**Kick-off: six-axis robot arm for welding training**

Vocational schools want trainees to teach welding paths on a full-size industrial arm, without arc, wire or fumes. The weld bead appears only on a screen. We will supply the arm with a dummy torch and a practice joint that has a straight fillet seam of at least 130 mm. Controller, pendant and bench already exist.

- Volume: 300 a year. A middle-priced product.
- Payload 12 kg, with its centre up to 200 mm ahead of the wrist centre and 80 mm off the tool axis. Reach 1,441 mm from the base axis to the wrist centre.
- Speed: at least 200°/s on the three main axes and 350°/s on the three wrist axes.
- Range: at least 150° each way about the base, and 120° each way at the wrist bend with the torch on.
- A taught point repeats within 0.1 mm at the torch tip.
- Some schools will fit a real torch later. Its cable bundle, up to 45 mm thick, must run inside the upper arm to the tool, and a wire feeder needs a place on the arm.
- Mass with the torch: at most 175 kg, for the schools' hoists.
- Dusty workshops with splashes: IP54.
- The bench has four M16 bolts on a 300 mm square. The controller gives 200 V three-phase for six motors and 24 V for brakes, through one size 16 B rectangular plug.
- The arm holds its pose when power is cut, and keeps its zero through three months unplugged.
- Trainees will crash it. If a main axis runs into its end of travel at full speed, only a cheap spare may suffer.

We turn, mill, grind, cut sheet and hob spur gears in house, but cut no bevel gears. Foundries, forges, moulders, extruders, printers, welders, die cutters and the usual catalogue suppliers are within reach.

# The design

**Twelve kilos at 1.44 m**

I number the axes from the base: J1 swings the turret, J2 is the shoulder, J3 the elbow, J4 rolls the forearm, J5 bends the wrist and J6 turns the flange. The shoulder sits 75 mm forward and 450 up, the lower arm is 640 long, the J4 axis lies 195 above the elbow and the wrist centre is 700 along it. Stretched, that is 75 + 640 + √(195² + 700²) = 1,441.7 mm.

J2 has the hardest life. With links of about 16, 22, 14 and 3 kg at 0.32, 0.72, 1.1 and 1.4 m, the arm's own weight asks some 400 N m. The payload, its centre at 1.58 m, adds 12 × 9.81 × 1.58 = 186. About 585 N m is an estimate until the links are weighed.

Two gear types are candidates for the main axes: a hypoid pair with a spur stage, or a bought cycloidal reducer with its own main bearings. A 192 mm hypoid ring bears about 360 N m rated. Torque goes with the cube of size, so J2 would want 192 × (585/360)^⅓ = 226 mm, in a hub that I want near 175. So J2 gets a cycloidal unit, 170 across, 105:1, 600 N m rated and 1,500 peak, with an 8 N m motor. J3 gets its smaller brother, 134 across, 100:1 and 245 N m, against some 215 by the same sum, with a 4 N m motor.

J1 carries no weight torque, and there the hypoid wins on room. A hollow cycloidal unit on the axis would have less lost motion, but its motor would stand upright beside it. On the turret, its 4.8 kg would swing along and its leads would twist; under the reducer, it would fill the room where the cable loop must wind. Instead the 4 N m motor lies in the front of the base and drives 20:86 spur teeth and a 25:1 hypoid pair, 107.5:1 in all. The middle stays free for a cable tube of 65 mm bore. A crossed roller bearing of 150 × 210 × 25 carries the turret.

**A free way through the upper arm**

The 45 mm bundle decides the forearm. If the J5 and J6 motors sat behind the elbow, two nested tubes would have to turn round the bundle. With 2.5 mm walls and thin bearings 9 mm high, the stack grows 50, 55, 73, 78, 96 mm, and the J4 bearing has a bore of 80. So both 400 W motors ride in the forearm, side by side in a trough beside the passage. Each drives a 23:32 spur pair, a disc coupling and a hypoid pinion, one 19 mm above the J4 axis and the other 19 below. J5's ring gear (45:1) turns the head. J6's (20:1) turns a cross shaft, whose 21:30 bevel pair turns the hollow flange.

The payload asks 12 × 9.81 × 0.2 = 23.5 N m of J5. J6's 9.4 N m reacts on it through the bevel pair with 0.7 × 9.4 = 6.6, so about 30 in all. The motor gives 0.85 × 62.6 × 0.65 = 35 N m. J6 has 20 N m.

J4's motor lies across the elbow casing, 90 mm from its hypoid pinion. A direct pair at that distance would need about 69 and 111 teeth of module 1, which is much inertia for 400 W. A 20-tooth pinion, a 64-tooth idler and a 32-tooth wheel span it with small gears. With the 45:1 hypoid that makes 72:1 and 40 N m. With the wrist bent square, the payload asks 12 × 9.81 × 0.215 = 25 of it.

**Metal, at three hundred a year**

The links are closed, curved boxes with bearing seats at odd angles. Die-casting tools wouldn't pay at this volume, and welded aluminium would need heat treatment and straightening before machining. So turret, lower arm, elbow casing, forearm, wrist housing and head are sand-cast in A356. Cores make the hollows, 3 mm of stock stays where a cutter goes, and both joint faces of the lower arm are milled in one set-up. Its waist is 124 × 97 with an 11 mm wall. J2's 1,500 N m peak makes under 20 MPa there, and a crash on its stop, 45 kN × 104 mm = 4,680 N m, under 65. Sand-cast A356-T6 yields at about 165, so strength doesn't govern it. The base doesn't move, so it is grey iron, on a 343 mm square foot.

Spur gears are hobbed in 42CrMo4 and induction-hardened. They aren't ground on the teeth, so each tooth is thinned by 0.04 mm. Hypoid and bevel sets are bought as lapped pairs, and shims set their mesh. Lids are laser-cut sheet, most of them on nitrile gaskets. The forearm cover is the one large moulding, in ABS, shaped for a straight pull. The dummy torch is made of turned parts on a neck of polished bar, with an acetal tip and a 2 mm wire pin that bends first. The practice joint is printed in PETG, with a wall 156 mm long.

**When a trainee drives it into the end**

I estimate that the stretched arm carries 750, 560 and 160 J at full speed on J1, J2 and J3. Each stop gives way in a cheap piece:

- J1: a 20 mm steel dog in the table meets a hardened block. It bends at about 1,000 N m at its root, and through 55° that takes some 950 J.
- J2: an aluminium cup on either side of a steel block folds at about 45 kN over 16 mm, 700 J. The drive's own peak puts only 1,500 / 0.104 = 14 kN on it.
- J3: an unhardened 16 mm pin bends at about 15 kN and takes some 250 J. The drive's peak gives 600 / 0.084 = 7 kN.

**Cables, assembly, service**

The reducers of J2 and J3 have the motor's gear in their middle, so the harness can't pass through them. It rises through the J1 tube, leaves the back of the turret, climbs the lower arm in two clamps and enters the elbow casing past a third. J1's 170° spread over about 0.9 m of loop is 190° a metre, in cable made for 360. The wrist's lead becomes a flat cable, wound like a clock spring round the guide pipe, and so follows J4.

Assembly runs upward: the J1 gearing into the base, then bearing, ring, table and turret; the lower arm with both reducers; the elbow casing; the forearm with its bearing as one unit; then the wrist, shimmed on a bench. Every motor pinion is smaller than its motor's pilot bore, so a motor comes out whole. A pair of spot marks on each axis finds the right motor turn afterwards.

**Against the brief**

- Payload and reach: reach met, 1,441 mm. Payload not shown: J2 has almost nothing spare, 585 of 600 N m on the estimate. The links must be weighed, and if they are heavier, J2 needs a larger reducer and hub.
- Speed: geared for 240 to 260°/s on the main axes and 430 to 720 on the wrist. J2's motor must then turn at 240 × 105 / 6 = 4,200 rpm and J4's at 5,160. To be tested. Even 200°/s asks 3,500 of J2's motor, which gives its 2.5 kW at 2,980 and is ordered without a top speed. Its maker must confirm one, or the motor must change.
- Range: met, ±170° at J1 for 150° and ±140° at J5 for 120°, torch on.
- Repeatability: from one side, as ISO 9283 measures it, to be tested. With reversal the tip strays by more than 0.1 mm. The thinned teeth alone give J4 0.16 / 16 / 45 rad, which is 0.11 mm at a tip 0.5 m away, and J5 and J1 add about 0.07 each. Ground teeth would cure most of that, at a price, but not the play of the reducers and hypoid pairs. Paths should approach from one side, but trainees will teach from any. A point may then run beside where it was taught, but each run of the program comes to it from the same side. Whether that is enough, the buyer has yet to say; if not, the controller must end every move from one side, in teaching too. Other gears wouldn't close the gap: 0.1 mm at 1.9 m is 0.2 arcminutes, and even good reducers and hypoid pairs have about 1.
- Cable passage: met with the wrist straight, 50 mm at the flange. How far the wrist may bend with a 45 mm bundle in it is to be tested. The dummy's adapter narrows to 40, but comes off with it.
- Wire feeder: place met, four M8 on a pad on the elbow drum. Its mass isn't in J2's sum, whose spare 15 N m carries under 2 kg there, 0.86 m out. The buyer must name it before J2's reducer is settled.
- Mass: met. The specification says 156 kg of the 175 allowed, by my tally of the pieces.
- IP54: to be tested. The lower arm's hollow stays open at the elbow end and drains at the bottom.
- Bench, supply and plug: met. The foot has four 18 mm holes on a 300 mm square, and the motors and brakes use 23 of the 16 B plug's 24 power contacts.
- Holding: met. J2's brake holds 19.6 × 105 = 2,060 N m and J5's 79, against 585 and 30.
- Zero for three months: met by calculation. Four C cells give under 1 mA, so at most 2.2 Ah of about 7.
- Crash: to be tested; the energies are hand sums, and leave out what a drive adds until the controller cuts it. At full peak throughout, J2's cup would face 560 + 1,500 × 0.016 / 0.104 = 790 J, over its 700, and the other two stops fall short as well. So the controller must cut early in the blow, or the stops must grow. J4 to J6 have only the controller's limits, and beyond its range, at 146°, J5 would bring the torch collar against the wrist housing.
- Practice seam: met, 156 mm for 130.
- Cost: not costed. Five bought right-angle sets and two reducers will weigh most, and quotes for them must show whether a middle price is possible.

design.py (build123d, millimetres) builds the pieces and their assembly, and ends with product, the parts list, where each made piece names the folder of its shop programs. Its other words: bodies: what moves as one, the first standing still; joins: how the copies of a body hold; joints: a tree, each at 0 in the pose drawn; couples: gears, screws, belts and cables; cables: drawn only; order: each copy with the way it comes from, and how far; show: about six seconds of the product at work; stands: false if it is held, hung or bolted down; mounted: what a wall, door or bench holds; in_place: wound, tied or threaded where it sits; yearly: how many are made in a year; spec: the ratings, loads, sizes and flows of such a product; drives: what moves each axis; tools: tool points with their payload. Part 1 of 5:

FILE: design.py
"""Welding training robot: a six-axis hollow-wrist arm (12 kg, 1,441 mm) with a dummy torch and its practice joint.

Each piece is drawn in the frame of its link as it stands at zero: x forward, y to the robot's left, z up.
"""
import functools
import math
from typing import NamedTuple

from build123d import *


# ---------------------------------------------------------------- axes
SHOULDER_X, SHOULDER_Z = 75, 450
ARM_LENGTH = 640
ELBOW_RISE = 195
FOREARM_LENGTH = 700
FLANGE_X = 75
POSE = {"J1": 15, "J2": -2, "J3": 56, "J4": 62, "J5": -35, "J6": 0}
TRAVEL = {"J1": (-170, 170), "J2": (-90, 145), "J3": (-190, 80), "J4": (-190, 190), "J5": (-140, 140), "J6": (-450, 450)}
OVERRUN = 3  # the stops of J2 and J3 meet that many degrees beyond the range

BASE = Location()
TURRET = Rot(0, 0, POSE["J1"])
ARM = TURRET * Pos(SHOULDER_X, 0, SHOULDER_Z) * Rot(0, POSE["J2"], 0)
ELBOW = ARM * Pos(0, 0, ARM_LENGTH) * Rot(0, POSE["J3"], 0)
FOREARM = ELBOW * Pos(0, 0, ELBOW_RISE) * Rot(POSE["J4"], 0, 0)
HEAD = FOREARM * Pos(FOREARM_LENGTH, 0, 0) * Rot(0, POSE["J5"], 0)
FLANGE = HEAD * Rot(POSE["J6"], 0, 0)

# ---------------------------------------------------------------- shop sizes
STOCK = 3  # left on castings wherever they are machined
LEAD = 0.5  # lead-in chamfer of seats and spigots
SLIP = 0.02  # off the radius of a spigot
TIGHT = 0.015  # on the radius of a pressed seat
EASY = 0.07  # off the radius of a large spigot in a milled seat
H7 = 0.03  # on the diameter of a main bearing's seat
SHIM = 0.5
NIP = 0.2  # gap under a ring that clamps a bearing
STRETCH = 0.6  # on the radius of a rubber ring that grips the guide pipe
GASKET, SQUEEZED = 1.5, 1.2  # rubber sheet under the lids of the base
PITCH = {3: 0.5, 4: 0.7, 5: 0.8, 6: 1, 8: 1.25, 10: 1.5, 12: 1.75}
TAP_DRILL = {3: 2.5, 4: 3.3, 5: 4.2, 6: 5, 8: 6.8, 10: 8.5, 12: 10.2}
CLEARANCE = {3: 3.4, 4: 4.5, 5: 5.5, 6: 6.6, 8: 9, 10: 11, 12: 13.5}
COUNTERBORE = {3: 6.5, 4: 8, 5: 10, 6: 11, 8: 14, 10: 18}
SCREW_HEAD = {3: (5.5, 2.5), 4: (7, 3), 5: (8.5, 4), 6: (10, 5), 8: (13, 6), 10: (16, 8), 12: (18, 10)}  # ISO 4762: across, key
KEY = {9: (3, 1.4), 14: (5, 2.3), 15: (5, 2.3), 19: (6, 2.8), 35: (10, 3.3)}  # DIN 6885: width, depth in the hub
KEY_SLIDE = 0.06  # on the width of a keyway D10, in the gears that slide onto a motor's key by hand
DRAFT = 1  # of moulded walls
BLEND, SMALL_BLEND = 5, 2  # where bosses and pads stand on a casting
POINT = 0.3  # height of a 118 degree drill point, in diameters


# ---------------------------------------------------------------- planes and patterns
def upward(z, x=0, y=0):
    return Plane((x, y, z), (1, 0, 0), (0, 0, 1))


def downward(z, x=0, y=0):
    return Plane((x, y, z), (1, 0, 0), (0, 0, -1))


def rightward(y, x=0, z=0):
    return Plane((x, y, z), (1, 0, 0), (0, -1, 0))


def leftward(y, x=0, z=0):
    return Plane((x, y, z), (1, 0, 0), (0, 1, 0))


def forward(x, y=0, z=0):
    return Plane((x, y, z), (0, 1, 0), (1, 0, 0))


def backward(x, y=0, z=0):
    return Plane((x, y, z), (0, 1, 0), (-1, 0, 0))


def polar(radius, angle, about=(0, 0)):
    return about[0] + radius * math.cos(math.radians(angle)), about[1] + radius * math.sin(math.radians(angle))


def circle(diameter, count, start=0):
    return [polar(diameter / 2, start + 360 * k / count) for k in range(count)]


def grid(width, height):
    return [(u * width / 2, v * height / 2) for u, v in ((1, 1), (-1, 1), (-1, -1), (1, -1))]


def flipped(points):
    """The same points, seen from the other side of their plane."""
    return [(p[0], -p[1], *p[2:]) for p in points]


# ---------------------------------------------------------------- machined features
class Cut(NamedTuple):
    """A feature that goes depth into the face "on", and clears what stands up to rise above it.

    kind: face, back (a face behind a bore), flat and slot (over an outline), seat (a fitting bore), bore, groove (in a bore), spigot, hole, sink, dowel, tap.
    cored: the diameter that is open before it is cut; round a spigot, the diameter that is cleared.
    broken: a hole or tap that stays open to the hand is countersunk.
    """
    kind: str
    on: Plane
    d: float = 0
    depth: float = 0
    at: tuple = ((0, 0),)
    rise: float = 0
    cored: float = 0
    outline: tuple = ()
    broken: bool = False

    @property
    def countersink(self):
        return math.ceil(self.d) + 2 * LEAD

    @property
    def drilled(self):
        """Depth of a tapped hole's core at its full diameter."""
        return self.depth + 1.5 * PITCH[self.d] + 0.3

    @property
    def pilot(self):
        """The drill before the reamer."""
        return round(self.d) - (0.15 if self.d < 13 else 0.25)


def face(on, d, cored=0, rise=STOCK + 1):
    return Cut("face", on, d, rise=rise, cored=cored)


def flat(on, outline, rise=STOCK + 1):
    return Cut("flat", on, rise=rise, outline=outline)


def seat(on, d, depth, cored=0, at=((0, 0),)):
    return Cut("seat", on, d, depth, at, cored=cored)


def bore(on, d, depth, cored=0, at=((0, 0),)):
    return Cut("bore", on, d, depth, at, cored=cored)


def port(on, size, depth, rise=4):
    """A spot-faced, tapped hole for a grease plug or a stud."""
    return [Cut("sink", on, COUNTERBORE[size] + 2, rise=rise), Cut("tap", on, size, depth)]


def outlet(on, sunk=0.5):
    """The flush taper plug that is taken out to let old grease escape while new is pumped in."""
    return Bolts(on, [(0, 0)], 6, -sunk, 6, "ISO4026")


def zero_mark(at, normal):
    """One of the two spots, on either side of a joint, that line up at its zero; they tell on which motor turn it lies."""
    return Cut("hole", Plane(at, z_dir=normal), 3, 0.5, rise=1.5)


class Bolts(NamedTuple):
    """Screws whose heads bear grip above the tapped face "on"."""
    on: Plane
    at: list
    size: int
    grip: float
    length: int
    standard: str = "ISO4762"

    def holes(self, sink=0, through=None):
        under = self.on.offset(self.grip)
        sinks = [Cut("sink", under, COUNTERBORE[self.size], at=self.at, rise=sink)] if sink else []
        return [*sinks, Cut("hole", under, CLEARANCE[self.size], (through or self.grip) + 0.5, self.at)]

    def taps(self, through=0):
        pitch = PITCH[self.size]
        return [Cut("tap", self.on, self.size, through + 2 * pitch if through else self.length - self.grip + 1.6 * pitch, self.at)]


def cutter(cut):
    """The room that one cut takes, about its own axis."""
    r = cut.d / 2
    if cut.kind == "flat":
        return Solid.extrude(Face(Wire.make_polygon(cut.outline)), (0, 0, cut.rise))
    if cut.kind == "slot":
        plan = Face(Wire.make_polygon(cut.outline))
        return Solid.extrude(plan.fillet_2d(cut.d / 2, plan.vertices()), (0, 0, cut.rise))
    if cut.kind == "spigot":
        side = [(r - LEAD, cut.rise), (r, cut.rise - LEAD), (r, 0), (cut.cored / 2, 0), (cut.cored / 2, cut.rise)]
        return Solid.revolve(Face(Wire.make_polygon([(u, 0, v) for u, v in side])), 360, Axis.Z)
    if cut.kind == "tap":
        core = TAP_DRILL[cut.d]
        side = [(r, cut.rise), (r, -cut.depth), (core / 2, -cut.depth), (core / 2, -cut.drilled), (0, -cut.drilled - POINT * core)]
    elif cut.kind == "hole":
        side = [(r, cut.rise), (r, -cut.depth), (0, -cut.depth - POINT * cut.d)]
    elif cut.kind == "dowel":
        side = [(r, 0), (r, -cut.depth), (r - 0.04, -cut.depth), (r - 0.04, -cut.depth - 1), (0, -cut.depth - 1 - POINT * cut.pilot)]
    elif cut.kind == "seat":
        side = [(r + LEAD, 0), (r, -LEAD), (r, -cut.depth), (0, -cut.depth)]
    else:
        side = [(r, cut.rise), (r, -cut.depth), (0, -cut.depth)]
    if cut.broken:
        side[:1] = (cut.countersink / 2, 0), (r, r - cut.countersink / 2)
    return Solid.revolve(Face(Wire.make_polygon([(u, 0, v) for u, v in [(0, side[0][1]), *side]])), 360, Axis.Z)


def machine(cuts):
    """Takes the cuts out of the part being built: first faces and bores, then the holes in them."""
    for kinds in (("flat", "face", "back", "slot"), ("spigot",), ("seat", "bore", "groove", "sink"), ("hole", "dowel", "tap")):
        tools = [cut.on.location * Pos(*spot) * cutter(cut) for cut in cuts if cut.kind in kinds for spot in cut.at]
        if tools:
            add(tools, mode=Mode.SUBTRACT)


# ---------------------------------------------------------------- turned, extruded and lofted features
class Round(NamedTuple):
    """A body of revolution about the normal of "on": corners (radius, height), with the square outer edges broken."""
    on: Plane
    corners: list
    edge: float = LEAD

    @property
    def profile(self):
        points = [Vector(*p) for p in self.corners]
        way = math.copysign(1, sum(a.cross(b).Z for a, b in zip(points, points[1:] + points[:1])))
        broken = []
        for a, b, c in zip(points[-1:] + points[:-1], points, points[1:] + points[:1]):
            before, after = a - b, c - b
            square = way * after.normalized().cross(before.normalized()).Z > 0.999
            if self.edge and square and b.X > 0 and min(before.length, after.length) > 2.5 * self.edge:
                broken += [b + before.normalized() * self.edge, b + after.normalized() * self.edge]
            else:
                broken.append(b)
        return [(p.X, p.Y) for p in broken]


def tube(on, inner, outer, low, high, edge=LEAD):
    return Round(on, [(inner / 2, low), (outer / 2, low), (outer / 2, high), (inner / 2, high)], edge)


def turn(shape, mode=Mode.ADD):
    with BuildSketch(Plane(shape.on.origin, shape.on.x_dir, -shape.on.y_dir)) as half:
        Polygon(*shape.profile, align=None)
    revolve(half.sketch, Axis(shape.on.origin, shape.on.z_dir), mode=mode)


def boss(on, d, height, mode=Mode.ADD):
    with Locations(on):
        Cylinder(d / 2, height, align=(Align.CENTER, Align.CENTER, Align.MIN), mode=mode)


def block(on, width, length, height, radius=3, mode=Mode.ADD, draft=0):
    with BuildSketch(on) as plan:
        RectangleRounded(width, length, radius)
    extrude(plan.sketch, height, dir=on.z_dir, taper=draft, mode=mode)


def plate(on, corners, height, mode=Mode.ADD):
    """An outline of corners (u, v, radius), extruded."""
    with BuildSketch(on) as plan:
        Polygon(*[corner[:2] for corner in corners], align=None)
        for u, v, radius in corners:
            if radius:
                fillet(plan.vertices().sort_by_distance((u, v, 0))[0], radius)
    extrude(plan.sketch, height, dir=on.z_dir, mode=mode)


def blend_in(builder, radius):
    """Rounds the edges along which the last feature meets the part."""
    fillet(builder.edges(Select.NEW), radius)


def creases(part, least=15):
    """The edges at which two faces meet at more than that angle."""
    normals = {}
    for side in part.faces():
        for edge in side.edges():
            normals.setdefault(edge, []).append(side.normal_at(edge @ 0.5))
    return [edge for edge, pair in normals.items() if pair[0].get_angle(pair[-1]) > least]


def lug(on, width, length, height, blend, root):
    """A block that flares into the face on; its root goes that deep into the casting."""
    with BuildPart() as piece:
        block(on.offset(-root), width + 2 * blend + 1, length + 2 * blend + 1, root - 0.3, blend + 4.5)
        block(on.offset(-root), width, length, root + height, 4)
        blend_in(piece, blend)
    add(piece.part)


def section(on, corners):
    """A closed line through corners (u, v, blend); each blend starts that far before its corner."""
    points = [on.from_local_coords(corner[:2]) for corner in corners]
    blends = []
    for k, b in enumerate(points):
        p, q = (b + (n - b).normalized() * min(corners[k][2], 0.48 * (n - b).length) for n in (points[k - 1], points[(k + 1) % len(points)]))
        blends.append((p, p + (b - p) * 0.57, q + (b - q) * 0.57, q))
    return Wire([edge for k, blend in enumerate(blends) for edge in (Edge.make_line(blends[k - 1][3], blend[0]), Edge.make_bezier(*blend))])


def inset(corners, wall):
    """The corners of the room inside a wall."""
    points = [Vector(*corner[:2]) for corner in corners]
    way = math.copysign(1, sum(a.cross(b).Z for a, b in zip(points, points[1:] + points[:1])))
    moved = []
    for k, b in enumerate(points):
        m, n = (Vector(0, 0, way).cross(side.normalized()) for side in (b - points[k - 1], points[(k + 1) % len(points)] - b))
        p = b + (m + n) * (wall / (1 + m.dot(n)))
        moved.append((p.X, p.Y, max(corners[k][2] - wall / 2, 4)))
    return moved


def evened(rows, count):
    """Rows at even steps, on curves that pass through the given ones without overshoot."""
    steps = [math.hypot(b[0] - a[0], max(abs(v - u) for u, v in zip(a[1:5], b[1:5]))) for a, b in zip(rows, rows[1:])]
    rates = [[(v - u) / h for u, v in zip(a, b)] for a, b, h in zip(rows, rows[1:], steps)]
    slopes = [rates[0], *([2 * p * q / (p + q) if p * q > 0 else 0 for p, q in zip(a, b)] for a, b in zip(rates, rates[1:])), rates[-1]]
    even = []
    for i in range(count):
        s, k = i * sum(steps) / (count - 1), 0
        while k < len(steps) - 1 and s > steps[k]:
            s, k = s - steps[k], k + 1
        t, h = s / steps[k], steps[k]
        even.append([(1 + 2 * t) * (1 - t) ** 2 * a + t * (1 - t) ** 2 * h * p + t * t * (3 - 2 * t) * b + t * t * (t - 1) * h * q for a, b, p, q in zip(rows[k], rows[k + 1], slopes[k], slopes[k + 1])])
    return even


def flow(plane, rows, corners, count=0, wall=0):
    """A loft through rows (station, sizes ...): smooth through count sections, or straight from row to row."""
    rows = evened(rows, count) if count else rows
    return Solid.make_loft([section(plane(row[0]), inset(corners(*row[1:]), wall) if wall else corners(*row[1:])) for row in rows], ruled=not count)


def egg(on, big, small, reach, angle):
    """The line round a circle of radius big at the origin and one of radius small, reach away."""
    spread, far = math.degrees(math.acos((big - small) / reach)), polar(reach, angle)
    a, b, c, d, e, f = (on.from_local_coords(p) for p in (*(polar(big, angle + turn) for turn in (spread, 180, -spread)), *(polar(small, angle + turn, far) for turn in (-spread, 0, spread))))
    return Wire([Edge.make_three_point_arc(a, b, c), Edge.make_line(c, d), Edge.make_three_point_arc(d, e, f), Edge.make_line(f, a)])


def gear_case(on, rows, angle, mode=Mode.ADD):
    """A loft through egg-shaped rows (height, big, small, reach)."""
    add(Solid.make_loft([egg(on.offset(row[0]), *row[1:], angle) for row in rows], ruled=True), mode=mode)


class Tee(NamedTuple):
    """A stop block that stands on the plane on; foot and web are each a length along x and a height."""
    on: Plane
    foot: tuple
    web: tuple
    width: float
    root: float = 5

    @property
    def side(self):
        return Plane(self.on.from_local_coords((0, self.width / 2)), self.on.x_dir, -self.on.y_dir)

    @property
    def corners(self):
        (length, low), (thickness, high) = self.foot, self.web
        half = [(length / 2, 0, 0), (length / 2, low, 0), (thickness / 2, low, self.root), (thickness / 2, high, 0)]
        return [half[0], *((-u, v, radius) for u, v, radius in half), *half[:0:-1]]


def make_tee(tee, cuts):
    with BuildPart() as stop:
        plate(tee.side, tee.corners, tee.width)
        machine(cuts)
    return stop.part


# ---------------------------------------------------------------- spur gears
class Gear(NamedTuple):
    """Teeth from low to high on a hub (diameter, low, high) about z; a tooth and the keyway point along +x."""
    module: float
    teeth: int
    low: float
    high: float
    bore: int
    hub: tuple
    web: float = 0  # the rim's inner diameter, where the wheel has lightening holes
    tight: float = 0  # off the radius of a bore that is pressed on
    slide: float = 0  # on the width of the keyway
    backlash: float = 0.04

    @property
    def tip(self):
        return self.module * (self.teeth + 2)

    @property
    def blank(self):
        r, (hub, low, high) = self.bore / 2 - self.tight, self.hub
        under = [(hub / 2, low), (hub / 2, self.low)] if low < self.low else []
        over = [(hub / 2, self.high), (hub / 2, high)] if high > self.high else []
        return Round(Plane.XY, [(r, low), *under, (self.tip / 2, self.low), (self.tip / 2, self.high), *over, (r, high)], 0.3)

    @property
    def lightening(self):
        hub = self.hub[0]
        return [Cut("hole", upward(self.high), min(25, round((self.web - hub) / 3)), self.high - self.low + 0.5, circle((self.web + hub) / 2, 6, 30))] if self.web else []


def involute_outline(gear):
    pitch = gear.module * gear.teeth / 2
    base, root, tip = pitch * math.cos(math.radians(20)), pitch - 1.25 * gear.module, gear.tip / 2 + 0.05

    def half(r):
        roll = math.acos(min(base / r, 1))
        return math.degrees((math.pi * gear.module / 2 - gear.backlash) / (2 * pitch) + math.tan(math.radians(20)) - math.radians(20) - math.tan(roll) + roll)

    start = max(base, root)
    edges = []
    for k in range(gear.teeth):
        at, after = 360 * k / gear.teeth, 360 * (k + 1) / gear.teeth
        up, down = ([polar(r, at + side * half(r)) for r in (start, (start + tip) / 2, tip)] for side in (-1, 1))
        foot = [polar(root, at + half(root)), polar(root, after - half(root))]
        gap = [down[0], *foot, polar(start, after - half(start))] if root < base else foot
        edges += [Edge.make_three_point_arc(*up), Edge.make_line(up[2], down[2]), Edge.make_three_point_arc(*down[::-1])]
        edges += [Edge.make_line(p, q) for p, q in zip(gap, gap[1:])]
    return Wire(edges)


def keyway(shaft, low, high, mode=Mode.SUBTRACT, slide=0):
    """The keyway of a hub along +x, or with Mode.ADD the key that stands in its shaft."""
    width, depth = KEY[shaft]
    play = 0.04 if mode == Mode.ADD else 0
    with Locations((0, 0, low)):
        Box(shaft / 2 + depth - 5 * play, width + slide - play, high - low, align=(Align.MIN, Align.CENTER, Align.MIN), mode=mode)


def spur(gear, keyed=True):
    with BuildPart() as wheel:
        with BuildSketch(Plane.XY.offset(gear.low)):
            add(Face(involute_outline(gear)))
        extrude(amount=gear.high - gear.low)
        boss(upward(gear.hub[1]), gear.hub[0], gear.hub[2] - gear.hub[1])
        turn(gear.blank, Mode.INTERSECT)
        if keyed:
            keyway(gear.bore, *gear.hub[1:], slide=gear.slide)
        machine(gear.lightening)
    return wheel.part


def spot(on, x_angle=0):
    """The place of a piece that is drawn about z, with its +x turned by x_angle in the plane."""
    return on.location * Rot(0, 0, x_angle)


# ================================================================ bought units
class Motor(NamedTuple):
    """An AC servomotor; its flange face is z = 0, the shaft points along +z and the sockets along +x."""
    name: str
    flange: int
    pilot: int
    holes: int
    screw: int
    foot: int
    length: int
    cap: int
    shaft: int
    collar: int
    reach: int
    socket: int
    torque: float
    grams: tuple  # stator, rotor, brake, encoder
    draw: tuple = (5, 14)  # size and depth of the thread in the shaft's end


LARGE = Motor("AC servomotor 130 flange, 200 V 2.5 kW 8 N m 11 A, with 24 V brake of 19.6 N m and absolute encoder", 130, 110, 145, 8, 12, 168, 34, 19, 12, 45, 48, 8, (6200, 2200, 1500, 400))
MEDIUM = Motor("AC servomotor 90 flange, 200 V 2 kW 4 N m 8.5 A, 4800 rpm, with 24 V brake of 7.8 N m and absolute encoder", 90, 80, 100, 6, 10, 128, 28, 14, 14, 37, 18, 4, (2900, 950, 700, 250))
SMALL = Motor("AC servomotor 55 flange, 200 V 400 W 0.85 N m 2.7 A, with 24 V brake of 1.27 N m and absolute encoder", 55, 40, 63, 4, 7, 96, 19, 9, 9, 22, 10, 0.85, (720, 230, 200, 80), (3, 8))
PILOT_HEIGHT, SMALL_WASHER = 5, (3.2, 12, 1.5)
PILOT_CORD, PILOT_RECESS = 1.5, (4.2, 1.15)  # the O-ring round a pilot


def octagon(across, cut, radius=2):
    a, b = across / 2, across / 2 - cut
    return [(u, v, radius) for u, v in ((a, -b), (a, b), (b, a), (-b, a), (-a, b), (-a, -b), (-b, -a), (b, -a))]


def motor_bolts(motor, place, length):
    return Bolts(Plane(place * Rot(180, 0, 0)), circle(motor.holes, 4, 45), motor.screw, motor.foot, length)


def draw_bolt(motor, rotor, pinion, washer, length):
    """Clamps a keyed pinion, which slides on by hand, against the collar of the motor's shaft."""
    return Bolts(Plane(rotor).offset(motor.reach), [(0, 0)], motor.draw[0], pinion.high + washer[2] - motor.reach, length)


def sealed_seat(on, pilot, depth, cored=0):
    """The bore of a pilot, behind the recess of its O-ring."""
    wider, deep = PILOT_RECESS
    return [bore(on, pilot + wider, deep, cored), seat(on.offset(-deep), pilot, depth - deep, cored)]


@functools.cache
def make_stator(motor):
    f, back = motor.flange, -motor.length
    with BuildPart() as stator:
        plate(upward(-motor.foot), octagon(f, 0.07 * f, 1), motor.foot)
        plate(upward(back), octagon(f - 1, 0.29 * f), motor.length - motor.foot)
        for share in (0.3, 0.45):  # seams of the laminations
            plate(upward(share * back), octagon(f, 0.28 * f), 1, Mode.SUBTRACT)
            plate(upward(share * back), octagon(f - 3, 0.285 * f), 1)
        turn(tube(Plane.XY, 0, motor.pilot - 2 * SLIP, -1, PILOT_HEIGHT))
        block(Plane((f / 2 - 1, 0, back + 0.2 * f), (0, 1, 0), (1, 0, 0)), 0.3 * f, 0.26 * f, motor.socket + 1, 0.1 * f)  # power and brake socket
        journal = motor.shaft / 2 + 2.05
        turn(Round(Plane.XY, [(0, PILOT_HEIGHT), (journal, PILOT_HEIGHT), (journal, -0.15 * f), (0.25 * f, -0.15 * f), (0.25 * f, 0.68 * back), (journal, 0.68 * back),
                              (journal, 0.76 * back), (0.38 * f, 0.76 * back), (0.38 * f, back), (0, back)], 0), Mode.SUBTRACT)
        with PolarLocations(motor.holes / 2, 4, 45):
            Cylinder(CLEARANCE[motor.screw] / 2, 2 * motor.foot, mode=Mode.SUBTRACT)
    return stator.part


@functools.cache
def make_rotor(motor):
    f, back, r = motor.flange, -motor.length, motor.shaft / 2
    with BuildPart() as rotor:
        turn(Round(Plane.XY, [(0, motor.reach), (r, motor.reach), (r, motor.collar), (r + 2, motor.collar), (r + 2, -0.15 * f - 0.1), (0.25 * f - 0.5, -0.15 * f - 0.1),
                              (0.25 * f - 0.5, 0.68 * back + 0.1), (r + 2, 0.68 * back + 0.1), (r + 2, back - 4), (0.2 * f, back - 4), (0.2 * f, back - 6), (0, back - 6)], 0.3))
        keyway(motor.shaft, motor.collar + 1, motor.reach - 2, Mode.ADD)
        boss(downward(motor.reach), *motor.draw, Mode.SUBTRACT)
    return rotor.part


@functools.cache
def make_brake(motor):
    with BuildPart() as brake:
        turn(tube(Plane.XY, motor.shaft + 4.2, 0.76 * motor.flange, -motor.length, -0.76 * motor.length, 0.3))
    return brake.part


@functools.cache
def make_encoder(motor):
    f, back = motor.flange, -motor.length
    with BuildPart() as encoder:
        add(flow(upward, [(back - motor.cap, 0.56 * f), (back - 0.45 * motor.cap, 0.64 * f), (back - 0.3 * motor.cap, 0.9 * f), (back, 0.96 * f)], lambda across: octagon(across, 0.28 * across, 3)))
        block(Plane((0.2 * f, 0, back - 0.55 * motor.cap), (0, 1, 0), (1, 0, 0)), 0.24 * f, 0.7 * motor.cap, 0.33 * f, 2)  # signal socket
        boss(downward(back), 0.46 * f, 0.5 * motor.cap, Mode.SUBTRACT)  # room of the code disc
    return encoder.part


class Reducer(NamedTuple):
    """A two-stage cycloidal reducer; the case's flange face is z = 0 and the motor stands on +z."""
    name: str
    ratio: int
    torques: tuple  # rated, and while it speeds up
    outer: int
    width: int
    spigot: int
    case_holes: tuple  # circle, count, thread
    carrier: int
    height: int
    carrier_holes: tuple
    motor: Motor
    motor_z: int
    grams: tuple  # case, carrier, input gear


J2_REDUCER = Reducer("cycloidal reducer 170 x 70, 105:1, 600 N m, with main bearings and seal", 105, (600, 1500), 170, 34, 138, (154, 12, 8), 120, 39, (90, 12, 10), LARGE, 85, (3700, 4400, 480))
J3_REDUCER = Reducer("cycloidal reducer 134 x 62, 100:1, 245 N m, with main bearings and seal", 100, (245, 600), 134, 26, 108, (121, 12, 6), 96, 31, (62, 12, 8), MEDIUM, 61, (1700, 2100, 260))
SPIGOT_DEPTH, PLANETS = 31, 6  # the case reaches that far into the arm, and ends in planet gears that wide
FIRST_HOLE = 15  # the angle of each circle's first hole
CARRIER_BACK, DRAW_GRIP = PLANETS + 2 - SPIGOT_DEPTH, 34
CARRIER_RING = 3


def case_bolts(reducer, on, length):
    across, count, size = reducer.case_holes
    return Bolts(on, circle(across, count, FIRST_HOLE), size, reducer.width - size - 1, length)


def carrier_bolts(reducer, on, grip, length):
    across, count, size = reducer.carrier_holes
    return Bolts(on, circle(across, count, FIRST_HOLE), size, grip, length)


def carrier_ring(reducer, bolts):
    across, _, size = reducer.carrier_holes
    with BuildPart() as ring:
        with BuildSketch(bolts.on.offset(bolts.grip - CARRIER_RING)):
            Circle(reducer.motor.pilot / 2 - 0.5)
            Circle(across / 2 - 1.3 * size, mode=Mode.SUBTRACT)
            with Locations(*bolts.at):
                Circle(CLEARANCE[size] / 2, mode=Mode.SUBTRACT)
        extrude(amount=CARRIER_RING)
    return ring.part


def make_reducer_case(reducer):
    """Open at both ends. The three planet gears, between which the grease passes, are drawn as plain discs on the case"""
    r, middle, sun = reducer.carrier / 2 + 0.1, reducer.width / 2, reducer.motor.shaft / 2 + 4
    with BuildPart() as case:
        turn(Round(Plane.XY, [(r, -SPIGOT_DEPTH), (reducer.spigot / 2 - SLIP, -SPIGOT_DEPTH), (reducer.spigot / 2 - SLIP, 0), (reducer.outer / 2, 0), (reducer.outer / 2, reducer.width),
                              (r, reducer.width), (r, middle + 4), (r + 4, middle), (r, middle - 4)]))
        for at in circle(r + 1 + sun, 3):
            boss(upward(1 - SPIGOT_DEPTH, *at), r + 1 - sun, PLANETS)
        machine(case_bolts(reducer, Plane.XY, 0).holes(sink=12))
    return case.part


def make_reducer_carrier(reducer):
    r, middle, (across, count, size) = reducer.carrier / 2 - SLIP, reducer.width / 2, reducer.carrier_holes
    room = reducer.motor.shaft / 2 + 6.2
    with BuildPart() as carrier:
        turn(Round(Plane.XY, [(room, CARRIER_BACK), (r, CARRIER_BACK), (r, middle - 4), (r + 4, middle), (r, middle + 4), (r, reducer.height), (room, reducer.height)]))
        with Locations(downward(reducer.height)), PolarLocations(across / 2, count, FIRST_HOLE):
            Cylinder(size / 2, 2 * size, align=(Align.CENTER, Align.CENTER, Align.MIN), mode=Mode.SUBTRACT)
    return carrier.part


def make_input_gear(reducer):
    """Drawn on its motor's shaft; its tip runs between the planet gears, and the draw screw sits in it."""
    motor, teeth, end = reducer.motor, reducer.motor_z - CARRIER_BACK, reducer.motor_z + SPIGOT_DEPTH - 1
    r, head = motor.shaft / 2, motor.reach + DRAW_GRIP
    with BuildPart() as gear:
        turn(Round(Plane.XY, [(r + 0.01, motor.collar), (r + 6, motor.collar), (r + 6, teeth - 2), (r + 3.8, teeth), (r + 3.8, end), (5, end), (5, head), (2.75, head),
                              (2.75, motor.reach + 1), (r + 0.01, motor.reach + 1)]))
        keyway(motor.shaft, motor.collar, motor.reach, slide=KEY_SLIDE)
    return gear.part


class Bearing(NamedTuple):
    """Stands on z = 0; the row of balls or rollers is drawn as a ridge on the inner ring."""
    name: str
    bore: float
    outer: float
    width: float
    track: float
    grams: tuple = ()  # outer ring, inner ring


J1_BEARING = Bearing("crossed roller bearing 150 x 210 x 25, open, split outer ring", 150, 210, 25, 180, (1700, 1450))
J4_BEARING = Bearing("bolted crossed roller bearing 80 x 165 x 22, plain holes in both rings", 80, 165, 22, 123, (1550, 1050))
J5_BEARING = Bearing("bolted crossed roller bearing 35 x 95 x 15, plain holes in both rings", 35, 95, 15, 66, (371, 249))
J6_BEARING = Bearing("thin section bearing 60 x 78 x 10, four-point contact", 60, 78, 10, 69, (55, 50))
B7002 = Bearing("angular contact ball bearing 7002 B, 15 x 32 x 9", 15, 32, 9, 23, (19, 12))
B6900 = Bearing("BEARING 6900", 10, 22, 6, 14)
B6900_SEALED = B6900._replace(name="sealed ball bearing 6900-2RS, 10 x 22 x 6, greased for life", grams=(6, 4))
B7903 = Bearing("angular contact ball bearing 7903 A5, 17 x 30 x 7", 17, 30, 7, 24.5, (10, 7))
NEEDLE = (12, 18, 12)  # HK 1212


class Taper(NamedTuple):
    """A taper roller bearing; the back of its cup is z = 0, and rollers and cage are drawn as one with the cone."""
    name: str
    bore: float
    outer: float
    width: float
    cone: float
    cup: float
    mouth: float  # the cup's bore at its back
    angle: float
    grams: tuple

    def raceway(self, z, play=0):
        return self.mouth / 2 + z * math.tan(math.radians(self.angle)) - play, z


TAPER_BEARING = Taper("taper roller bearing 32007 X, 35 x 62 x 18", 35, 62, 18, 18, 14, 49.5, 16.8, (75, 150))
WRIST_TAPER = Taper("taper roller bearing 30202, 15 x 35 x 11.75", 15, 35, 11.75, 11, 10, 27, 13, (20, 35))
CUP_SHIM, J4_SHIM, WRIST_CUP_SHIM, WRIST_SHIM = (50, 62), (15, 21), (28, 35), (17, 24)  # DIN 988


def bearing_ring(bearing, side, cuts=()):
    r, middle, ridge = bearing.track / 2 + 0.04 * side, bearing.width / 2, min(bearing.width / 5, (bearing.outer - bearing.track) / 6)
    far = (bearing.outer if side > 0 else bearing.bore) / 2
    with BuildPart() as ring:
        turn(Round(Plane.XY, [(far, 0), (r, 0), (r, middle - ridge), (r + ridge, middle), (r, middle + ridge), (r, bearing.width), (far, bearing.width)], 0.3))
        machine(cuts)
    return ring.part


@functools.cache
def make_outer_ring(bearing):
    return bearing_ring(bearing, 1)


@functools.cache
def make_inner_ring(bearing):
    return bearing_ring(bearing, -1)


@functools.cache
def make_taper_cup(bearing):
    r = bearing.outer / 2
    with BuildPart() as cup:
        turn(Round(Plane.XY, [bearing.raceway(0), (r, 0), (r, bearing.cup), bearing.raceway(bearing.cup)], 0.3))
    return cup.part


@functools.cache
def make_taper_cone(bearing):
    r, back, front = bearing.bore / 2, bearing.width, bearing.width - bearing.cone
    small, large, rib = bearing.raceway(front + 1, 0.04), bearing.raceway(bearing.cup, 0.04), (bearing.bore + bearing.outer) / 4
    with BuildPart() as cone:
        turn(Round(Plane.XY, [(r, front), (1.35 * r, front), (1.35 * r, small[1]), small, large, (rib, back - 1), (rib, back), (r, back)], 0.3))
    return cone.part


def make_seal(shaft, outer, width):
    """Its open side, at z = 0, faces the grease."""
    r, far = shaft / 2, outer / 2
    wall = min(1.5, (far - r) / 5)
    with BuildPart() as seal:
        turn(Round(Plane.XY, [(far, 0), (far, width), (r + wall, width), (r, 0.3 * width), (r, 0.15 * width), (r + 1.6 * wall, 0.15 * width), (r + 2 * wall, width - 1.3 * wall),
                              (far - wall, width - 1.3 * wall), (far - wall, 0)], 0))
    return seal.part


@functools.cache
def make_screw(size, length, standard="ISO4762"):
    across, key = SCREW_HEAD[size]
    r, tip = size / 2, 0.12 * size
    shank = [(0, -length), (r - tip, -length), (r, tip - length), (r, 0)]
    top = {"ISO4762": size, "ISO7380": 0.55 * size, "ISO4026": 0, "ISO10642": 0}[standard]
    head = {"ISO4762": [(across / 2, 0), (across / 2, 0.9 * size), (across / 2 - 0.1 * size, size)],
            "ISO7380": [(0.95 * size, 0), (0.95 * size, 0.08 * size), (0.8 * size, 0.3 * size), (0.42 * size, top)], "ISO4026": [], "ISO10642": [(1.12 * size, 0)]}[standard]
    if standard == "ISO10642":
        shank[-1] = r, -0.62 * size
    with BuildPart() as screw:
        turn(Round(Plane.XY, [*shank, *head, (0, top)], 0))
        with BuildSketch(Plane.XY.offset(top)):
            RegularPolygon((key if standard == "ISO4762" else 0.55 * size) / 2, 6, major_radius=False)
        extrude(amount=-0.45 * size, mode=Mode.SUBTRACT)
    return screw.part


def screws(link, bolts):
    return [link * bolts.on.location * Pos(u, v, bolts.grip) * make_screw(bolts.size, bolts.length, bolts.standard) for u, v in bolts.at]


def make_ring(inner, outer, height, edge=0):
    """A washer, sleeve or pin, standing on z = 0."""
    with BuildPart() as ring:
        turn(tube(Plane.XY, inner, outer, 0, height, edge))
    return ring.part


def make_shim(inner, outer):
    return make_ring(inner + 0.05, outer - 0.1, SHIM)


def gear_shim(on, inner, outer, bolts=None):
    """A laser-cut ring under a ring gear, which sets how deep the gear meshes."""
    with BuildPart() as shim:
        with BuildSketch(on):
            Circle(outer / 2)
            Circle(inner / 2 + 0.2, mode=Mode.SUBTRACT)
            if bolts:
                with Locations(*bolts.at):
                    Circle(CLEARANCE[bolts.size] / 2, mode=Mode.SUBTRACT)
        extrude(amount=SHIM)
    return shim.part


def make_bush(outer, length, leads, collar=None):
    """A split rubber bush, drawn as it sits in its cored hole; leads: diameter and place."""
    with BuildPart() as bush:
        r = outer / 2 + 0.3
        end = [(collar[0] / 2, length), (collar[0] / 2, length + collar[1]), (0, length + collar[1])] if collar else [(0, length)]
        turn(Round(Plane.XY, [(0, 0), (r, 0), (r, length), *end], 1.5))
        for d, at in leads:
            boss(upward(0, *at), d, 2 * length, Mode.SUBTRACT)
    return bush.part


TIE, TIE_HEAD = (4.8, 1.3), (7.5, 5)  # width and thickness of a nylon band, and of its head


def make_tie(loop, head_at):
    """A cable tie that is drawn tight round the closed line loop."""
    with BuildPart() as tie:
        with BuildSketch(upward(-TIE[0] / 2)):
            add(Face(loop.offset_2d(TIE[1]), [loop]))
        extrude(amount=TIE[0])
        block(upward(-TIE_HEAD[0] / 2, *head_at), TIE_HEAD[1], TIE_HEAD[1], TIE_HEAD[0], 1)
    return tie.part


def make_end_cap(d, width):
    """A rubber-coated steel cup that closes a bore; its open side, at z = 0, faces the grease."""
    with BuildPart() as cap:
        turn(Round(Plane.XY, [(d / 2, 0), (d / 2, width), (0, width), (0, width - 2), (d / 2 - 2, width - 2), (d / 2 - 2, 0)]))
    return cap.part


def make_o_ring(inner, cord):
    with BuildPart() as ring:
        Torus((inner + cord) / 2, cord / 2)
    return ring.part


class Key(NamedTuple):
    """A DIN 6885 A key that lies on the +x side of a shaft about z."""
    shaft: int
    height: int
    length: int
    sunk: float
    middle: float

    @property
    def width(self):
        return KEY[self.shaft][0]

    @property
    def seat(self):
        return Plane((self.shaft / 2 - self.sunk, 0, self.middle), (0, 0, 1), (1, 0, 0))


J1_KEY, J4_KEY = Key(35, 8, 28, 5, 18), Key(15, 5, 12, 3, 6.5)


def make_key(key):
    with BuildPart() as piece:
        with BuildSketch():
            SlotOverall(key.length, key.width)
        extrude(amount=key.height)
    return piece.part


def make_shaft(corners, key=None, thread=None):
    """A bought pinion about z, with its keyseat and the thread (size, low, high) in its end."""
    with BuildPart() as shaft:
        turn(Round(Plane.XY, corners, 0.3))
        if key:
            add(key.seat.location * make_key(key), mode=Mode.SUBTRACT)
        if thread:
            boss(upward(thread[1]), thread[0], thread[2] - thread[1], Mode.SUBTRACT)
    return shaft.part


# ================================================================ base and J1
FOOT, FOOT_HEIGHT, FOOT_HOLES = 343, 22, grid(300, 300)
FOOT_DOWELS = [(-160, 126), (-160, -126)]
FOOT_TAPS = grid(96, 324)  # M10, for the transport brackets
BASE_WALL = 7
BASE_SIDE, BASE_REAR, BASE_TOP = 148, -172, 250
# z, rear, front, half width, rear chamfer's x and y, front chamfer, blend
BASE_ROWS = [(12, BASE_REAR + 2, 168, BASE_SIDE - 2, -112, 98, 8, 6), (198, BASE_REAR, 198, BASE_SIDE, -114, 100, 8, 6)]
ROOF_ROWS = [BASE_ROWS[1], (236, -136, 134, 128, -62, 60, 70, 26)]
J1_BEARING_Z = 230  # both halves of its split outer ring stand in the one seat
J1_ROOM, J1_FLOOR = 200, 172  # the ring gear's room
TUBE_SEAL = (70, 90, 10)
TABLE_SEAL, TABLE_SEAL_Z = (170, 200, 10), 266
TABLE_TOP, J1_RING_TOP, J1_RING_RIM = 300, 276, 123

J1_PINION = (32, 197)  # x and z of the hypoid pinion
J1_SLANT = -64  # from there to the motor
J1_HYPOID = 25
J1_MOTOR_Y, J1_SEAT_Y, J1_FLOOR_Y, J1_RIM_Y, J1_COVER_Y = -120, -106, -132, -165, -222
J1_CASE, J1_CASE_TOP = (122, 60), 314  # radii round wheel and motor
J1_MOTOR_GEAR = Gear(2, 20, 17, 39, MEDIUM.shaft, (22, MEDIUM.collar, 39), slide=KEY_SLIDE)
J1_WHEEL = Gear(2, 86, 14, 34, TAPER_BEARING.bore, (48, 0, 36), 150)
J1_CENTRES = J1_WHEEL.module * (J1_WHEEL.teeth + J1_MOTOR_GEAR.teeth) / 2
J1_MOTOR_AT = polar(J1_CENTRES, J1_SLANT, J1_PINION)
J1_OUTER_SEAT_Y, J1_PINION_HOLE = -194, 46


def j1_side(y):
    return rightward(y, *J1_PINION)


J1_MOTOR = spot(rightward(J1_MOTOR_Y, *J1_MOTOR_AT), 180)
J1_MESH = J1_SLANT + 180  # where the motor pinion's tooth points
J1_WHEEL_PLACE = spot(j1_side(J1_SEAT_Y - TAPER_BEARING.width), J1_SLANT + 180 / J1_WHEEL.teeth)
J1_ROTOR = spot(rightward(J1_MOTOR_Y, *J1_MOTOR_AT), J1_MESH)
J1_SPACER = tube(j1_side(0), TAPER_BEARING.bore + 0.1, 45, -J1_SEAT_Y + TAPER_BEARING.width + J1_WHEEL.hub[2], -J1_OUTER_SEAT_Y)
J1_SHAFT_END = -J1_OUTER_SEAT_Y + TAPER_BEARING.width
J1_WASHER, DRAW_WASHER = (13, 44, 6), (5.3, 20, 3)
J1_PINION_END = J1_SEAT_Y - J1_OUTER_SEAT_Y + TAPER_BEARING.cone - TAPER_BEARING.width - 0.5

SHEET = 3
PANEL_ON, PANEL, PANEL_WINDOW, PANEL_SHEET = backward(BASE_REAR - 3, 0, 122), (176, 140), (156, 104), 4
FLOOR_ON, FLOOR_PLATE, FLOOR_WINDOW, FLOOR_SHEET, FLOOR_LEDGE = downward(6), (292, 252), (264, 224), 2, 10
CORNER, FLOOR_CORNER = 8, 20  # of lids and windows
MOTOR_LID_ON = leftward(BASE_SIDE + 3, *J1_MOTOR_AT)
MOTOR_LID, MOTOR_WINDOW = ([(*p, CORNER) for p in half + flipped(half)[::-1]] for half in ([(55, 68), (-32, 68), (-82, 26)], [(48, 49), (-41, 49), (-68, 22)]))
BATTERY_ON, BATTERY_LID, BATTERY_WINDOW, CASE_FLANGE = leftward(BASE_SIDE + 3, -58, 112), (92, 76), (62, 62), 2


def rounded_grid(size, radius=CORNER):
    return [(*p, radius) for p in grid(*size)]


BASE_PADS = [(PANEL_ON, rounded_grid(PANEL), rounded_grid(PANEL_WINDOW)), (MOTOR_LID_ON, MOTOR_LID, MOTOR_WINDOW), (BATTERY_ON, rounded_grid(BATTERY_LID), rounded_grid(BATTERY_WINDOW))]
PAD_DEPTH = 18
NICHE_TOP, LEDGE = 150, (160, 32, 246)  # over the front bolts; the ledge's radius, half angle and top
EARTH_ON, LUG_THICKNESS, LOCK_WASHER = rightward(-BASE_SIDE - 5, -104, 57), 1, (6.1, 11.8, 1.6)  # DIN 127

J1_MOTOR_BOLTS = motor_bolts(MEDIUM, J1_MOTOR, 20)
J1_DRAW_BOLT = draw_bolt(MEDIUM, J1_ROTOR, J1_MOTOR_GEAR, DRAW_WASHER, 16)
J1_END_BOLT = Bolts(Plane(J1_WHEEL_PLACE).offset(J1_PINION_END), [(0, 0)], 12, J1_WASHER[2] + 0.5, 30)
J1_COVER_BOLTS = Bolts(j1_side(J1_RIM_Y), [polar(110, a) for a in (102, 27, -18, -112, -160, 153)] + [polar(J1_CENTRES + 50, J1_SLANT)], 6, 10, 20)
J1_DOWELS = [polar(110, a) for a in (55, -136)]
J1_CAP_BOLTS = Bolts(j1_side(J1_COVER_Y), circle(98, 3, 80), 8, 7, 25)
J1_RING_BOLTS = Bolts(upward(BASE_TOP), circle(228, 12, 15)[1:-1], 6, 19, 30)
# The J1 stop: 1.2 degrees beyond the range a tough steel dog in the table meets a hardened block, which is sunk into the bearing ring and screwed through it to the base.
# In a crash the dog bends at 1000 N m through 55 degrees, which takes 950 J; it is then drawn out from behind and renewed
J1_STOP = Tee(Plane((113, 0, J1_RING_TOP - 14), (0, 1, 0), (0, 0, 1)), (56, 14), (12, 34), 18)
J1_STOP_BOLTS = Bolts(J1_STOP.on.offset(BASE_TOP - J1_STOP.on.origin.Z), [(-18, 0), (18, 0)], 8, 17.5, 30)
DOG, DOG_SUNK, DOG_ON = 20, 28, backward(-72, 0, 287.5)
TABLE_BOLTS = Bolts(upward(J1_BEARING_Z + 8), circle(124, 8, 22.5), 8, 48, 65)
PANEL_BOLTS = Bolts(PANEL_ON, grid(160, 124), 5, SQUEEZED + PANEL_SHEET, 12)
FLOOR_BOLTS = Bolts(FLOOR_ON, grid(278, 110) + grid(150, 238), 4, SQUEEZED + FLOOR_SHEET, 10, "ISO7380")
MOTOR_LID_BOLTS = Bolts(MOTOR_LID_ON, [(44, 58.5), (-28, 58.5), (-74.5, 0), (-28, -58.5), (44, -58.5)], 5, SQUEEZED + SHEET, 12, "ISO7380")
BATTERY_BOLTS = Bolts(BATTERY_ON, grid(78, 62), 4, 2 * SQUEEZED + CASE_FLANGE + SHEET, 14, "ISO7380")
CASE_BOLTS = Bolts(BATTERY_ON, [(39, 0), (-39, 0)], 3, SQUEEZED + CASE_FLANGE, 10, "ISO10642")  # they hold the case while the lid is off
EARTH_BOLT = Bolts(EARTH_ON, [(0, 0)], 6, LUG_THICKNESS + LOCK_WASHER[2], 12)
J1_PLUG = Bolts(rightward(-204, J1_PINION[0] + 8, J1_PINION[1] - 84), [(0, 0)], 6, 0, 8)
# They close the holes for a user's air line in the motor lid, and for a second earth lead in the right front niche.
LID_BLANK, NICHE_BLANK = Bolts(MOTOR_LID_ON.offset(SQUEEZED + SHEET), [(-48, -22)], 6, 0, 8), Bolts(rightward(-132, FOOT_HOLES[0][0], 112), [(0, 0)], 6, 0, 8)


def base_corners(rear, front, side, rear_x, rear_y, cut, blend):
    half = [(front, side - cut, blend), (front - cut, side, blend), (rear_x, side, blend), (rear, rear_y, blend)]
    return half + flipped(half)[::-1]


@functools.cache
def base_core():
    with BuildPart() as core:
        add(flow(upward, [(FLOOR_ON.origin.Z + FLOOR_LEDGE, *BASE_ROWS[0][1:]), (191, *BASE_ROWS[1][1:]), (228, *ROOF_ROWS[1][1:])], base_corners, wall=BASE_WALL + 1))
        boss(upward(J1_FLOOR - BASE_WALL), J1_ROOM + 2 * BASE_WALL, 90, Mode.SUBTRACT)
        boss(upward(J1_FLOOR - 14), 106, 20, Mode.SUBTRACT)
        boss(upward(J1_BEARING_Z - 10), 244, 30, Mode.SUBTRACT)
        gear_case(j1_side(J1_MOTOR_Y + STOCK), [(0, 108, 66, J1_CENTRES), (40, 108, 66, J1_CENTRES)], J1_SLANT, Mode.SUBTRACT)
        boss(j1_side(-92), 80, 30, Mode.SUBTRACT)
        for x, y in FOOT_HOLES:
            boss(upward(-30, x, y), 56, 30 + (NICHE_TOP + BASE_WALL if x > 0 else 98), Mode.SUBTRACT)
        for on, pad, _ in BASE_PADS:
            plate(on.offset(-PAD_DEPTH), pad, PAD_DEPTH, Mode.SUBTRACT)
        boss(EARTH_ON.offset(-20), 20, 20, Mode.SUBTRACT)
        boss(NICHE_BLANK.on.offset(-18), 16, 18, Mode.SUBTRACT)
        block(FLOOR_ON.offset(-FLOOR_LEDGE - 1), *FLOOR_WINDOW, FLOOR_LEDGE + STOCK + 2, FLOOR_CORNER)
        block(FLOOR_ON.offset(STOCK), FLOOR_PLATE[0] - 2, FLOOR_PLATE[1] - 2, 20, CORNER)
        for on, _, window in BASE_PADS:
            plate(on.offset(-30), window, 45)
        turn(Round(Plane.XY, [(0, 140), (38, 140), (38, J1_FLOOR), (J1_ROOM / 2 - 6, J1_FLOOR), (J1_ROOM / 2, J1_FLOOR + 6), (J1_ROOM / 2, BASE_TOP + 15), (0, BASE_TOP + 15)], 0))
        gear_case(j1_side(J1_FLOOR_Y), [(0, 98, 43, J1_CENTRES), (48, 100, 45, J1_CENTRES)], J1_SLANT)
        boss(j1_side(-70), J1_PINION_HOLE, 70)
        boss(rightward(-105, *J1_MOTOR_AT), MEDIUM.pilot - 2 * STOCK, 35)
    return core.part


@functools.cache
def base_outside():
    with BuildPart() as base:
        block(upward(-STOCK), FOOT, FOOT, FOOT_HEIGHT + STOCK, 8)
        add(flow(upward, BASE_ROWS + ROOF_ROWS[1:], base_corners))
        for x, y in FOOT_HOLES[::3]:  # room for the front bolts
            turn(Round(upward(0, x, y), [(0, FOOT_HEIGHT), (20, FOOT_HEIGHT), (20, NICHE_TOP - 26), (8, NICHE_TOP - 3), (0, NICHE_TOP)], 0), Mode.SUBTRACT)
        turn(tube(Plane.XY, 0, 250, 215, BASE_TOP + STOCK, 0))
        blend_in(base, BLEND)
        radius, half, top = LEDGE
        with BuildSketch(Plane.XZ.rotated((0, 0, -half))) as ledge:
            Polygon((110, 205), (radius, 205), (radius, top), (110, top), align=None)
        revolve(ledge.sketch, Axis.Z, 2 * half)
        for side in (-1, 1):  # ribs toward the front corners
            plate(Plane.XZ.rotated((0, 0, side * 38)).offset(-15), [(112, 215, 0), (222, 192, 0), (222, 203, 0), (152, 241, 12), (112, 241, 0)], 30)
        gear_case(j1_side(-126), [(0, *J1_CASE, J1_CENTRES), (-126 - J1_RIM_Y + STOCK, *J1_CASE, J1_CENTRES)], J1_SLANT)
        block(upward(J1_CASE_TOP, J1_PINION[0], -150), 200, 80, 20, mode=Mode.SUBTRACT)
        for on, pad, _ in BASE_PADS:
            plate(on.offset(-10), pad, 10 + STOCK)
        boss(EARTH_ON.offset(-10), 18, 12)
        boss(NICHE_BLANK.on.offset(-6), 14, 6)
        block(rightward(-BASE_SIDE + 15, -98, -STOCK), 50, 18, 50, 5, Mode.SUBTRACT)  # notch for a crowbar
    return base.part


J1_SEAT = seat(upward(BASE_TOP), J1_BEARING.outer + H7, BASE_TOP - J1_BEARING_Z, J1_ROOM)
FOOT_MOUTHS = [Cut("hole", upward(FOOT_HEIGHT), d, 2, at, broken=True) for d, at in ((7.85, FOOT_DOWELS), (17.75, FOOT_HOLES[1:3]))]  # the holes that lie open on top of the foot

BASE_CUTS = [
    flat(downward(0), grid(FOOT + 2, FOOT + 2)),
    Cut("hole", downward(0), 18, FOOT_HEIGHT + 1, FOOT_HOLES),  # M16 to the bench
    Cut("dowel", downward(0), 8, FOOT_HEIGHT + 1, FOOT_DOWELS), *FOOT_MOUTHS, Cut("tap", downward(0), 10, FOOT_HEIGHT + 2 * PITCH[10], FOOT_TAPS),
    Cut("slot", FLOOR_ON, 18, rise=FLOOR_ON.origin.Z, cored=FLOOR_WINDOW[1], outline=grid(FLOOR_PLATE[0] + 4, FLOOR_PLATE[1] + 4)),
    *FLOOR_BOLTS.taps(through=FLOOR_LEDGE),
    face(upward(BASE_TOP), 252, J1_ROOM),
    J1_SEAT,
    bore(upward(J1_FLOOR + 1), TUBE_SEAL[1], TUBE_SEAL[2] + 1, 76),
    *J1_RING_BOLTS.taps(), *J1_STOP_BOLTS.taps(),
    flat(j1_side(J1_RIM_Y), [(-124, -158), (124, -158), (124, 119), (-124, 119)]),
    seat(j1_side(J1_FLOOR_Y), TAPER_BEARING.outer, J1_SEAT_Y - J1_FLOOR_Y + SHIM, J1_PINION_HOLE),
    bore(rightward(J1_FLOOR_Y - 1, *J1_MOTOR_AT), MEDIUM.pilot, 18, MEDIUM.pilot - 2 * STOCK),
    Cut("back", leftward(J1_MOTOR_Y, *J1_MOTOR_AT), 128, rise=STOCK + 1, cored=MEDIUM.pilot),
    Cut("back", leftward(J1_MOTOR_Y - PILOT_RECESS[1], *J1_MOTOR_AT), MEDIUM.pilot + PILOT_RECESS[0], rise=STOCK, cored=MEDIUM.pilot),
    *J1_COVER_BOLTS.taps(),
    Cut("dowel", j1_side(J1_RIM_Y), 6, 9, J1_DOWELS),
    face(EARTH_ON, 20), *EARTH_BOLT.taps(),
    *J1_MOTOR_BOLTS.taps(through=J1_MOTOR_Y - J1_FLOOR_Y),
    *MOTOR_LID_BOLTS.taps(), *BATTERY_BOLTS.taps(), *CASE_BOLTS.taps(), *NICHE_BLANK.taps(),
    flat(PANEL_ON, grid(PANEL[0] + 2, PANEL[1] + 2)),
    flat(MOTOR_LID_ON, [(-185, -69), (57, -69), (57, 69), (-185, 69)]),  # and the battery lid's pad
    *PANEL_BOLTS.taps(),
]


def make_base():
    with BuildPart() as base:
        add(base_outside())
        add(base_core(), mode=Mode.SUBTRACT)
        machine(BASE_CUTS)
    return base.part


def j1_cover_core():
    with BuildPart() as core:
        gear_case(j1_side(J1_RIM_Y), [(-25, 98, 42, J1_CENTRES), (-STOCK, 100, 44, J1_CENTRES), (10, 98, 42, J1_CENTRES - 2), (J1_RIM_Y - J1_COVER_Y - 16, 64, 30, 37)], J1_SLANT)
        turn(Round(j1_side(J1_OUTER_SEAT_Y), [(0, -2), (57, -2), (58, 14), (0, 14)], 0), Mode.SUBTRACT)
        turn(Round(j1_side(J1_OUTER_SEAT_Y), [(0, -3), (28.5, -3), (26.5, 46), (0, 46)], 0))
    return core.part


def j1_cover_outside():
    (big, small), top = J1_CASE, J1_RIM_Y - J1_COVER_Y
    with BuildPart() as cover:
        gear_case(j1_side(J1_RIM_Y), [(-STOCK, big, small, J1_CENTRES), (14, big - 1, small - 1, J1_CENTRES), (19, big - 5, small - 6, J1_CENTRES - 2), (top + STOCK, 64, 30, 35)], J1_SLANT)
        turn(Round(J1_PLUG.on, [(0, -16), (11, -16), (10, 2), (0, 2)], 0))
        plate(forward(-100), [(J1_RIM_Y + 5, J1_CASE_TOP, 0), (J1_COVER_Y, J1_CASE_TOP - 2, 0), (J1_COVER_Y, 340, 0), (J1_RIM_Y + 5, 340, 0)], 260, Mode.SUBTRACT)
    return cover.part


J1_COVER_CUTS = [
    flat(leftward(J1_RIM_Y, *J1_PINION), [(-124, -119), (124, -119), (124, 158), (-124, 158)]),
    Cut("dowel", leftward(J1_RIM_Y, *J1_PINION), 6.03, 8, flipped(J1_DOWELS)),
    face(j1_side(J1_COVER_Y), 146, 54),
    seat(j1_side(J1_COVER_Y), TAPER_BEARING.outer, 31, 54),
    *J1_COVER_BOLTS.holes(sink=22), *J1_CAP_BOLTS.taps(), *port(J1_PLUG.on, 6, 24, 14),
]


def make_j1_gear_cover():
    with BuildPart() as cover:
        add(j1_cover_outside())
        add(j1_cover_core(), mode=Mode.SUBTRACT)
        machine(J1_COVER_CUTS)
    return cover.part


CAP_O_RING, CAP_GROOVE = (58, 2), (58.8, -J1_COVER_Y - 6.5, 2.65)  # diameter, from, width
J1_CAP = Round(j1_side(0), [(25, J1_SHAFT_END + SHIM), (31 - SLIP, J1_SHAFT_END + SHIM), (31 - SLIP, -J1_COVER_Y), (65, -J1_COVER_Y), (65, 226), (26, 252), (18, 256), (0, 256), (0, 236), (25, 236)])
J1_CAP_CUTS = J1_CAP_BOLTS.holes(sink=14)


def make_j1_bearing_cap():
    groove, low, width = CAP_GROOVE
    with BuildPart() as cap:
        turn(J1_CAP)
        turn(tube(J1_CAP.on, groove, TAPER_BEARING.outer + 2, low, low + width, 0), Mode.SUBTRACT)
        machine(J1_CAP_CUTS)
    return cap.part


def make_j1_spacer():
    with BuildPart() as spacer:
        turn(J1_SPACER)
    return spacer.part


def make_j1_wheel():
    return spur(J1_WHEEL)


def make_j1_motor_pinion():
    return spur(J1_MOTOR_GEAR)


def make_j1_hypoid_pinion():
    """Drawn in the wheel's place, so that key and keyway agree."""
    r, shoulder, end = TAPER_BEARING.bore / 2, -TAPER_BEARING.cone, J1_PINION_END
    return make_shaft([(0, -62), (14, -62), (17, -32), (r, shoulder - 9), (r + 3.5, shoulder - 4), (r + 3.5, shoulder), (r, shoulder), (r, end), (0, end)], J1_KEY, (J1_END_BOLT.size, end - 28, end))


def make_j1_ring_gear():
    top = J1_BEARING_Z + 8
    with BuildPart() as gear:
        turn(Round(Plane.XY, [(50, top), (75 - SLIP, top), (75 - SLIP, J1_BEARING_Z - SHIM), (85, J1_BEARING_Z - SHIM), (85, 228), (96, 227), (96, 215.5), (70, 213), (68, 217), (50, 217)]))
        with Locations(downward(top)), Locations(*flipped(TABLE_BOLTS.at)):
            Cylinder(4, 20, align=(Align.CENTER, Align.CENTER, Align.MIN), mode=Mode.SUBTRACT)
    return gear.part


J1_SHIM_ON = downward(J1_BEARING_Z)


def make_j1_gear_shim():
    return gear_shim(J1_SHIM_ON, J1_BEARING.bore, 170)


J1_BEARING_TOP = J1_BEARING_Z + J1_BEARING.width
RING_O_RING, RING_RECESS = (J1_BEARING.outer, 2), (107.9, BASE_TOP + 1.5)  # the recess's radius and top
J1_RING = Round(Plane.XY, [(RING_RECESS[0], BASE_TOP + NIP), (J1_RING_RIM, BASE_TOP + NIP), (J1_RING_RIM, J1_RING_TOP), (TABLE_SEAL[1] / 2, J1_RING_TOP), (TABLE_SEAL[1] / 2, TABLE_SEAL_Z), (96, TABLE_SEAL_Z), (96, J1_BEARING_TOP),
                           (105 + EASY, J1_BEARING_TOP), (105 + EASY, RING_RECESS[1]), RING_RECESS], 0.3)
J1_OUTLET = outlet(leftward(J1_RING_RIM, 0, (J1_BEARING_TOP + TABLE_SEAL_Z) / 2))
J1_MARK, J1_POCKET = -30, (J1_STOP.foot[0] / 2 + 0.05, J1_STOP.width / 2 + 0.05)  # half its length and width; it is open at the rim
J1_POCKET_CUTS = [Cut("slot", J1_STOP.on, 6, rise=J1_STOP.foot[1], outline=[(u * J1_POCKET[0], v) for u, v in ((1, J1_POCKET[1]), (-1, J1_POCKET[1]), (-1, -16), (1, -16))]),
                  Cut("sink", J1_STOP.on, 6, rise=J1_STOP.foot[1], at=[(u * (J1_POCKET[0] - 1), J1_POCKET[1] - 1) for u in (-1, 1)]),
                  Cut("hole", J1_STOP.on, CLEARANCE[8], J1_STOP.on.origin.Z - BASE_TOP + 0.5, J1_STOP_BOLTS.at)]
J1_RING_CUTS = [*J1_RING_BOLTS.holes(sink=8), *J1_POCKET_CUTS, Cut("hole", J1_OUTLET.on, TAP_DRILL[6], 29), *J1_OUTLET.taps(), zero_mark((*polar(105, J1_MARK), J1_RING_TOP), (0, 0, 1))]
J1_STOP_CUTS = J1_STOP_BOLTS.holes(sink=12, through=J1_STOP_BOLTS.grip + BASE_TOP - J1_STOP.on.origin.Z)


def make_j1_stop_block():
    return make_tee(J1_STOP, J1_STOP_CUTS)


def make_j1_bearing_ring():
    with BuildPart() as ring:
        turn(J1_RING)
        machine(J1_RING_CUTS)
    return ring.part


TURRET_PILOT, TURRET_ANGLES = 100, (58, 100, 135, -55, -90, -135)
TURRET_BOLTS = Bolts(upward(TABLE_TOP), [polar(84, a) for a in TURRET_ANGLES], 10, 17, 30)
TURRET_DOWEL = [(84, 0)]
DOG_ROOM_Z = J1_RING_TOP + 1  # a notch in the table's rim lets the dog bend
DOG_ROOM = Cut("slot", upward(DOG_ROOM_Z, DOG_ON.origin.X - 22), 16, rise=TABLE_TOP - DOG_ROOM_Z, outline=grid(44, 100))
J1_DOG = tube(DOG_ON, 0, DOG + 2 * TIGHT, -DOG_SUNK, J1_RING_RIM + DOG_ON.origin.X, 1)
J1_TABLE = Round(Plane.XY, [(35, 243), (75 - SLIP, 243), (75 - SLIP, J1_BEARING_TOP), (85, J1_BEARING_TOP), (85, 278), (102, 278), (102, TABLE_TOP),
                            (TURRET_PILOT / 2 - EASY, TABLE_TOP), (TURRET_PILOT / 2 - EASY, TABLE_TOP + PILOT_HEIGHT), (35, TABLE_TOP + PILOT_HEIGHT)])
J1_TABLE_CUTS = [*TABLE_BOLTS.holes(sink=15, through=43), *TURRET_BOLTS.taps(), Cut("dowel", upward(TABLE_TOP), 8, 10, TURRET_DOWEL), DOG_ROOM, Cut("dowel", DOG_ON, DOG, DOG_SUNK),
                 zero_mark((*polar(102, J1_MARK), 282), (*polar(1, J1_MARK), 0))]


def make_j1_table():
    with BuildPart() as table:
        turn(J1_TABLE)
        machine(J1_TABLE_CUTS)
    return table.part
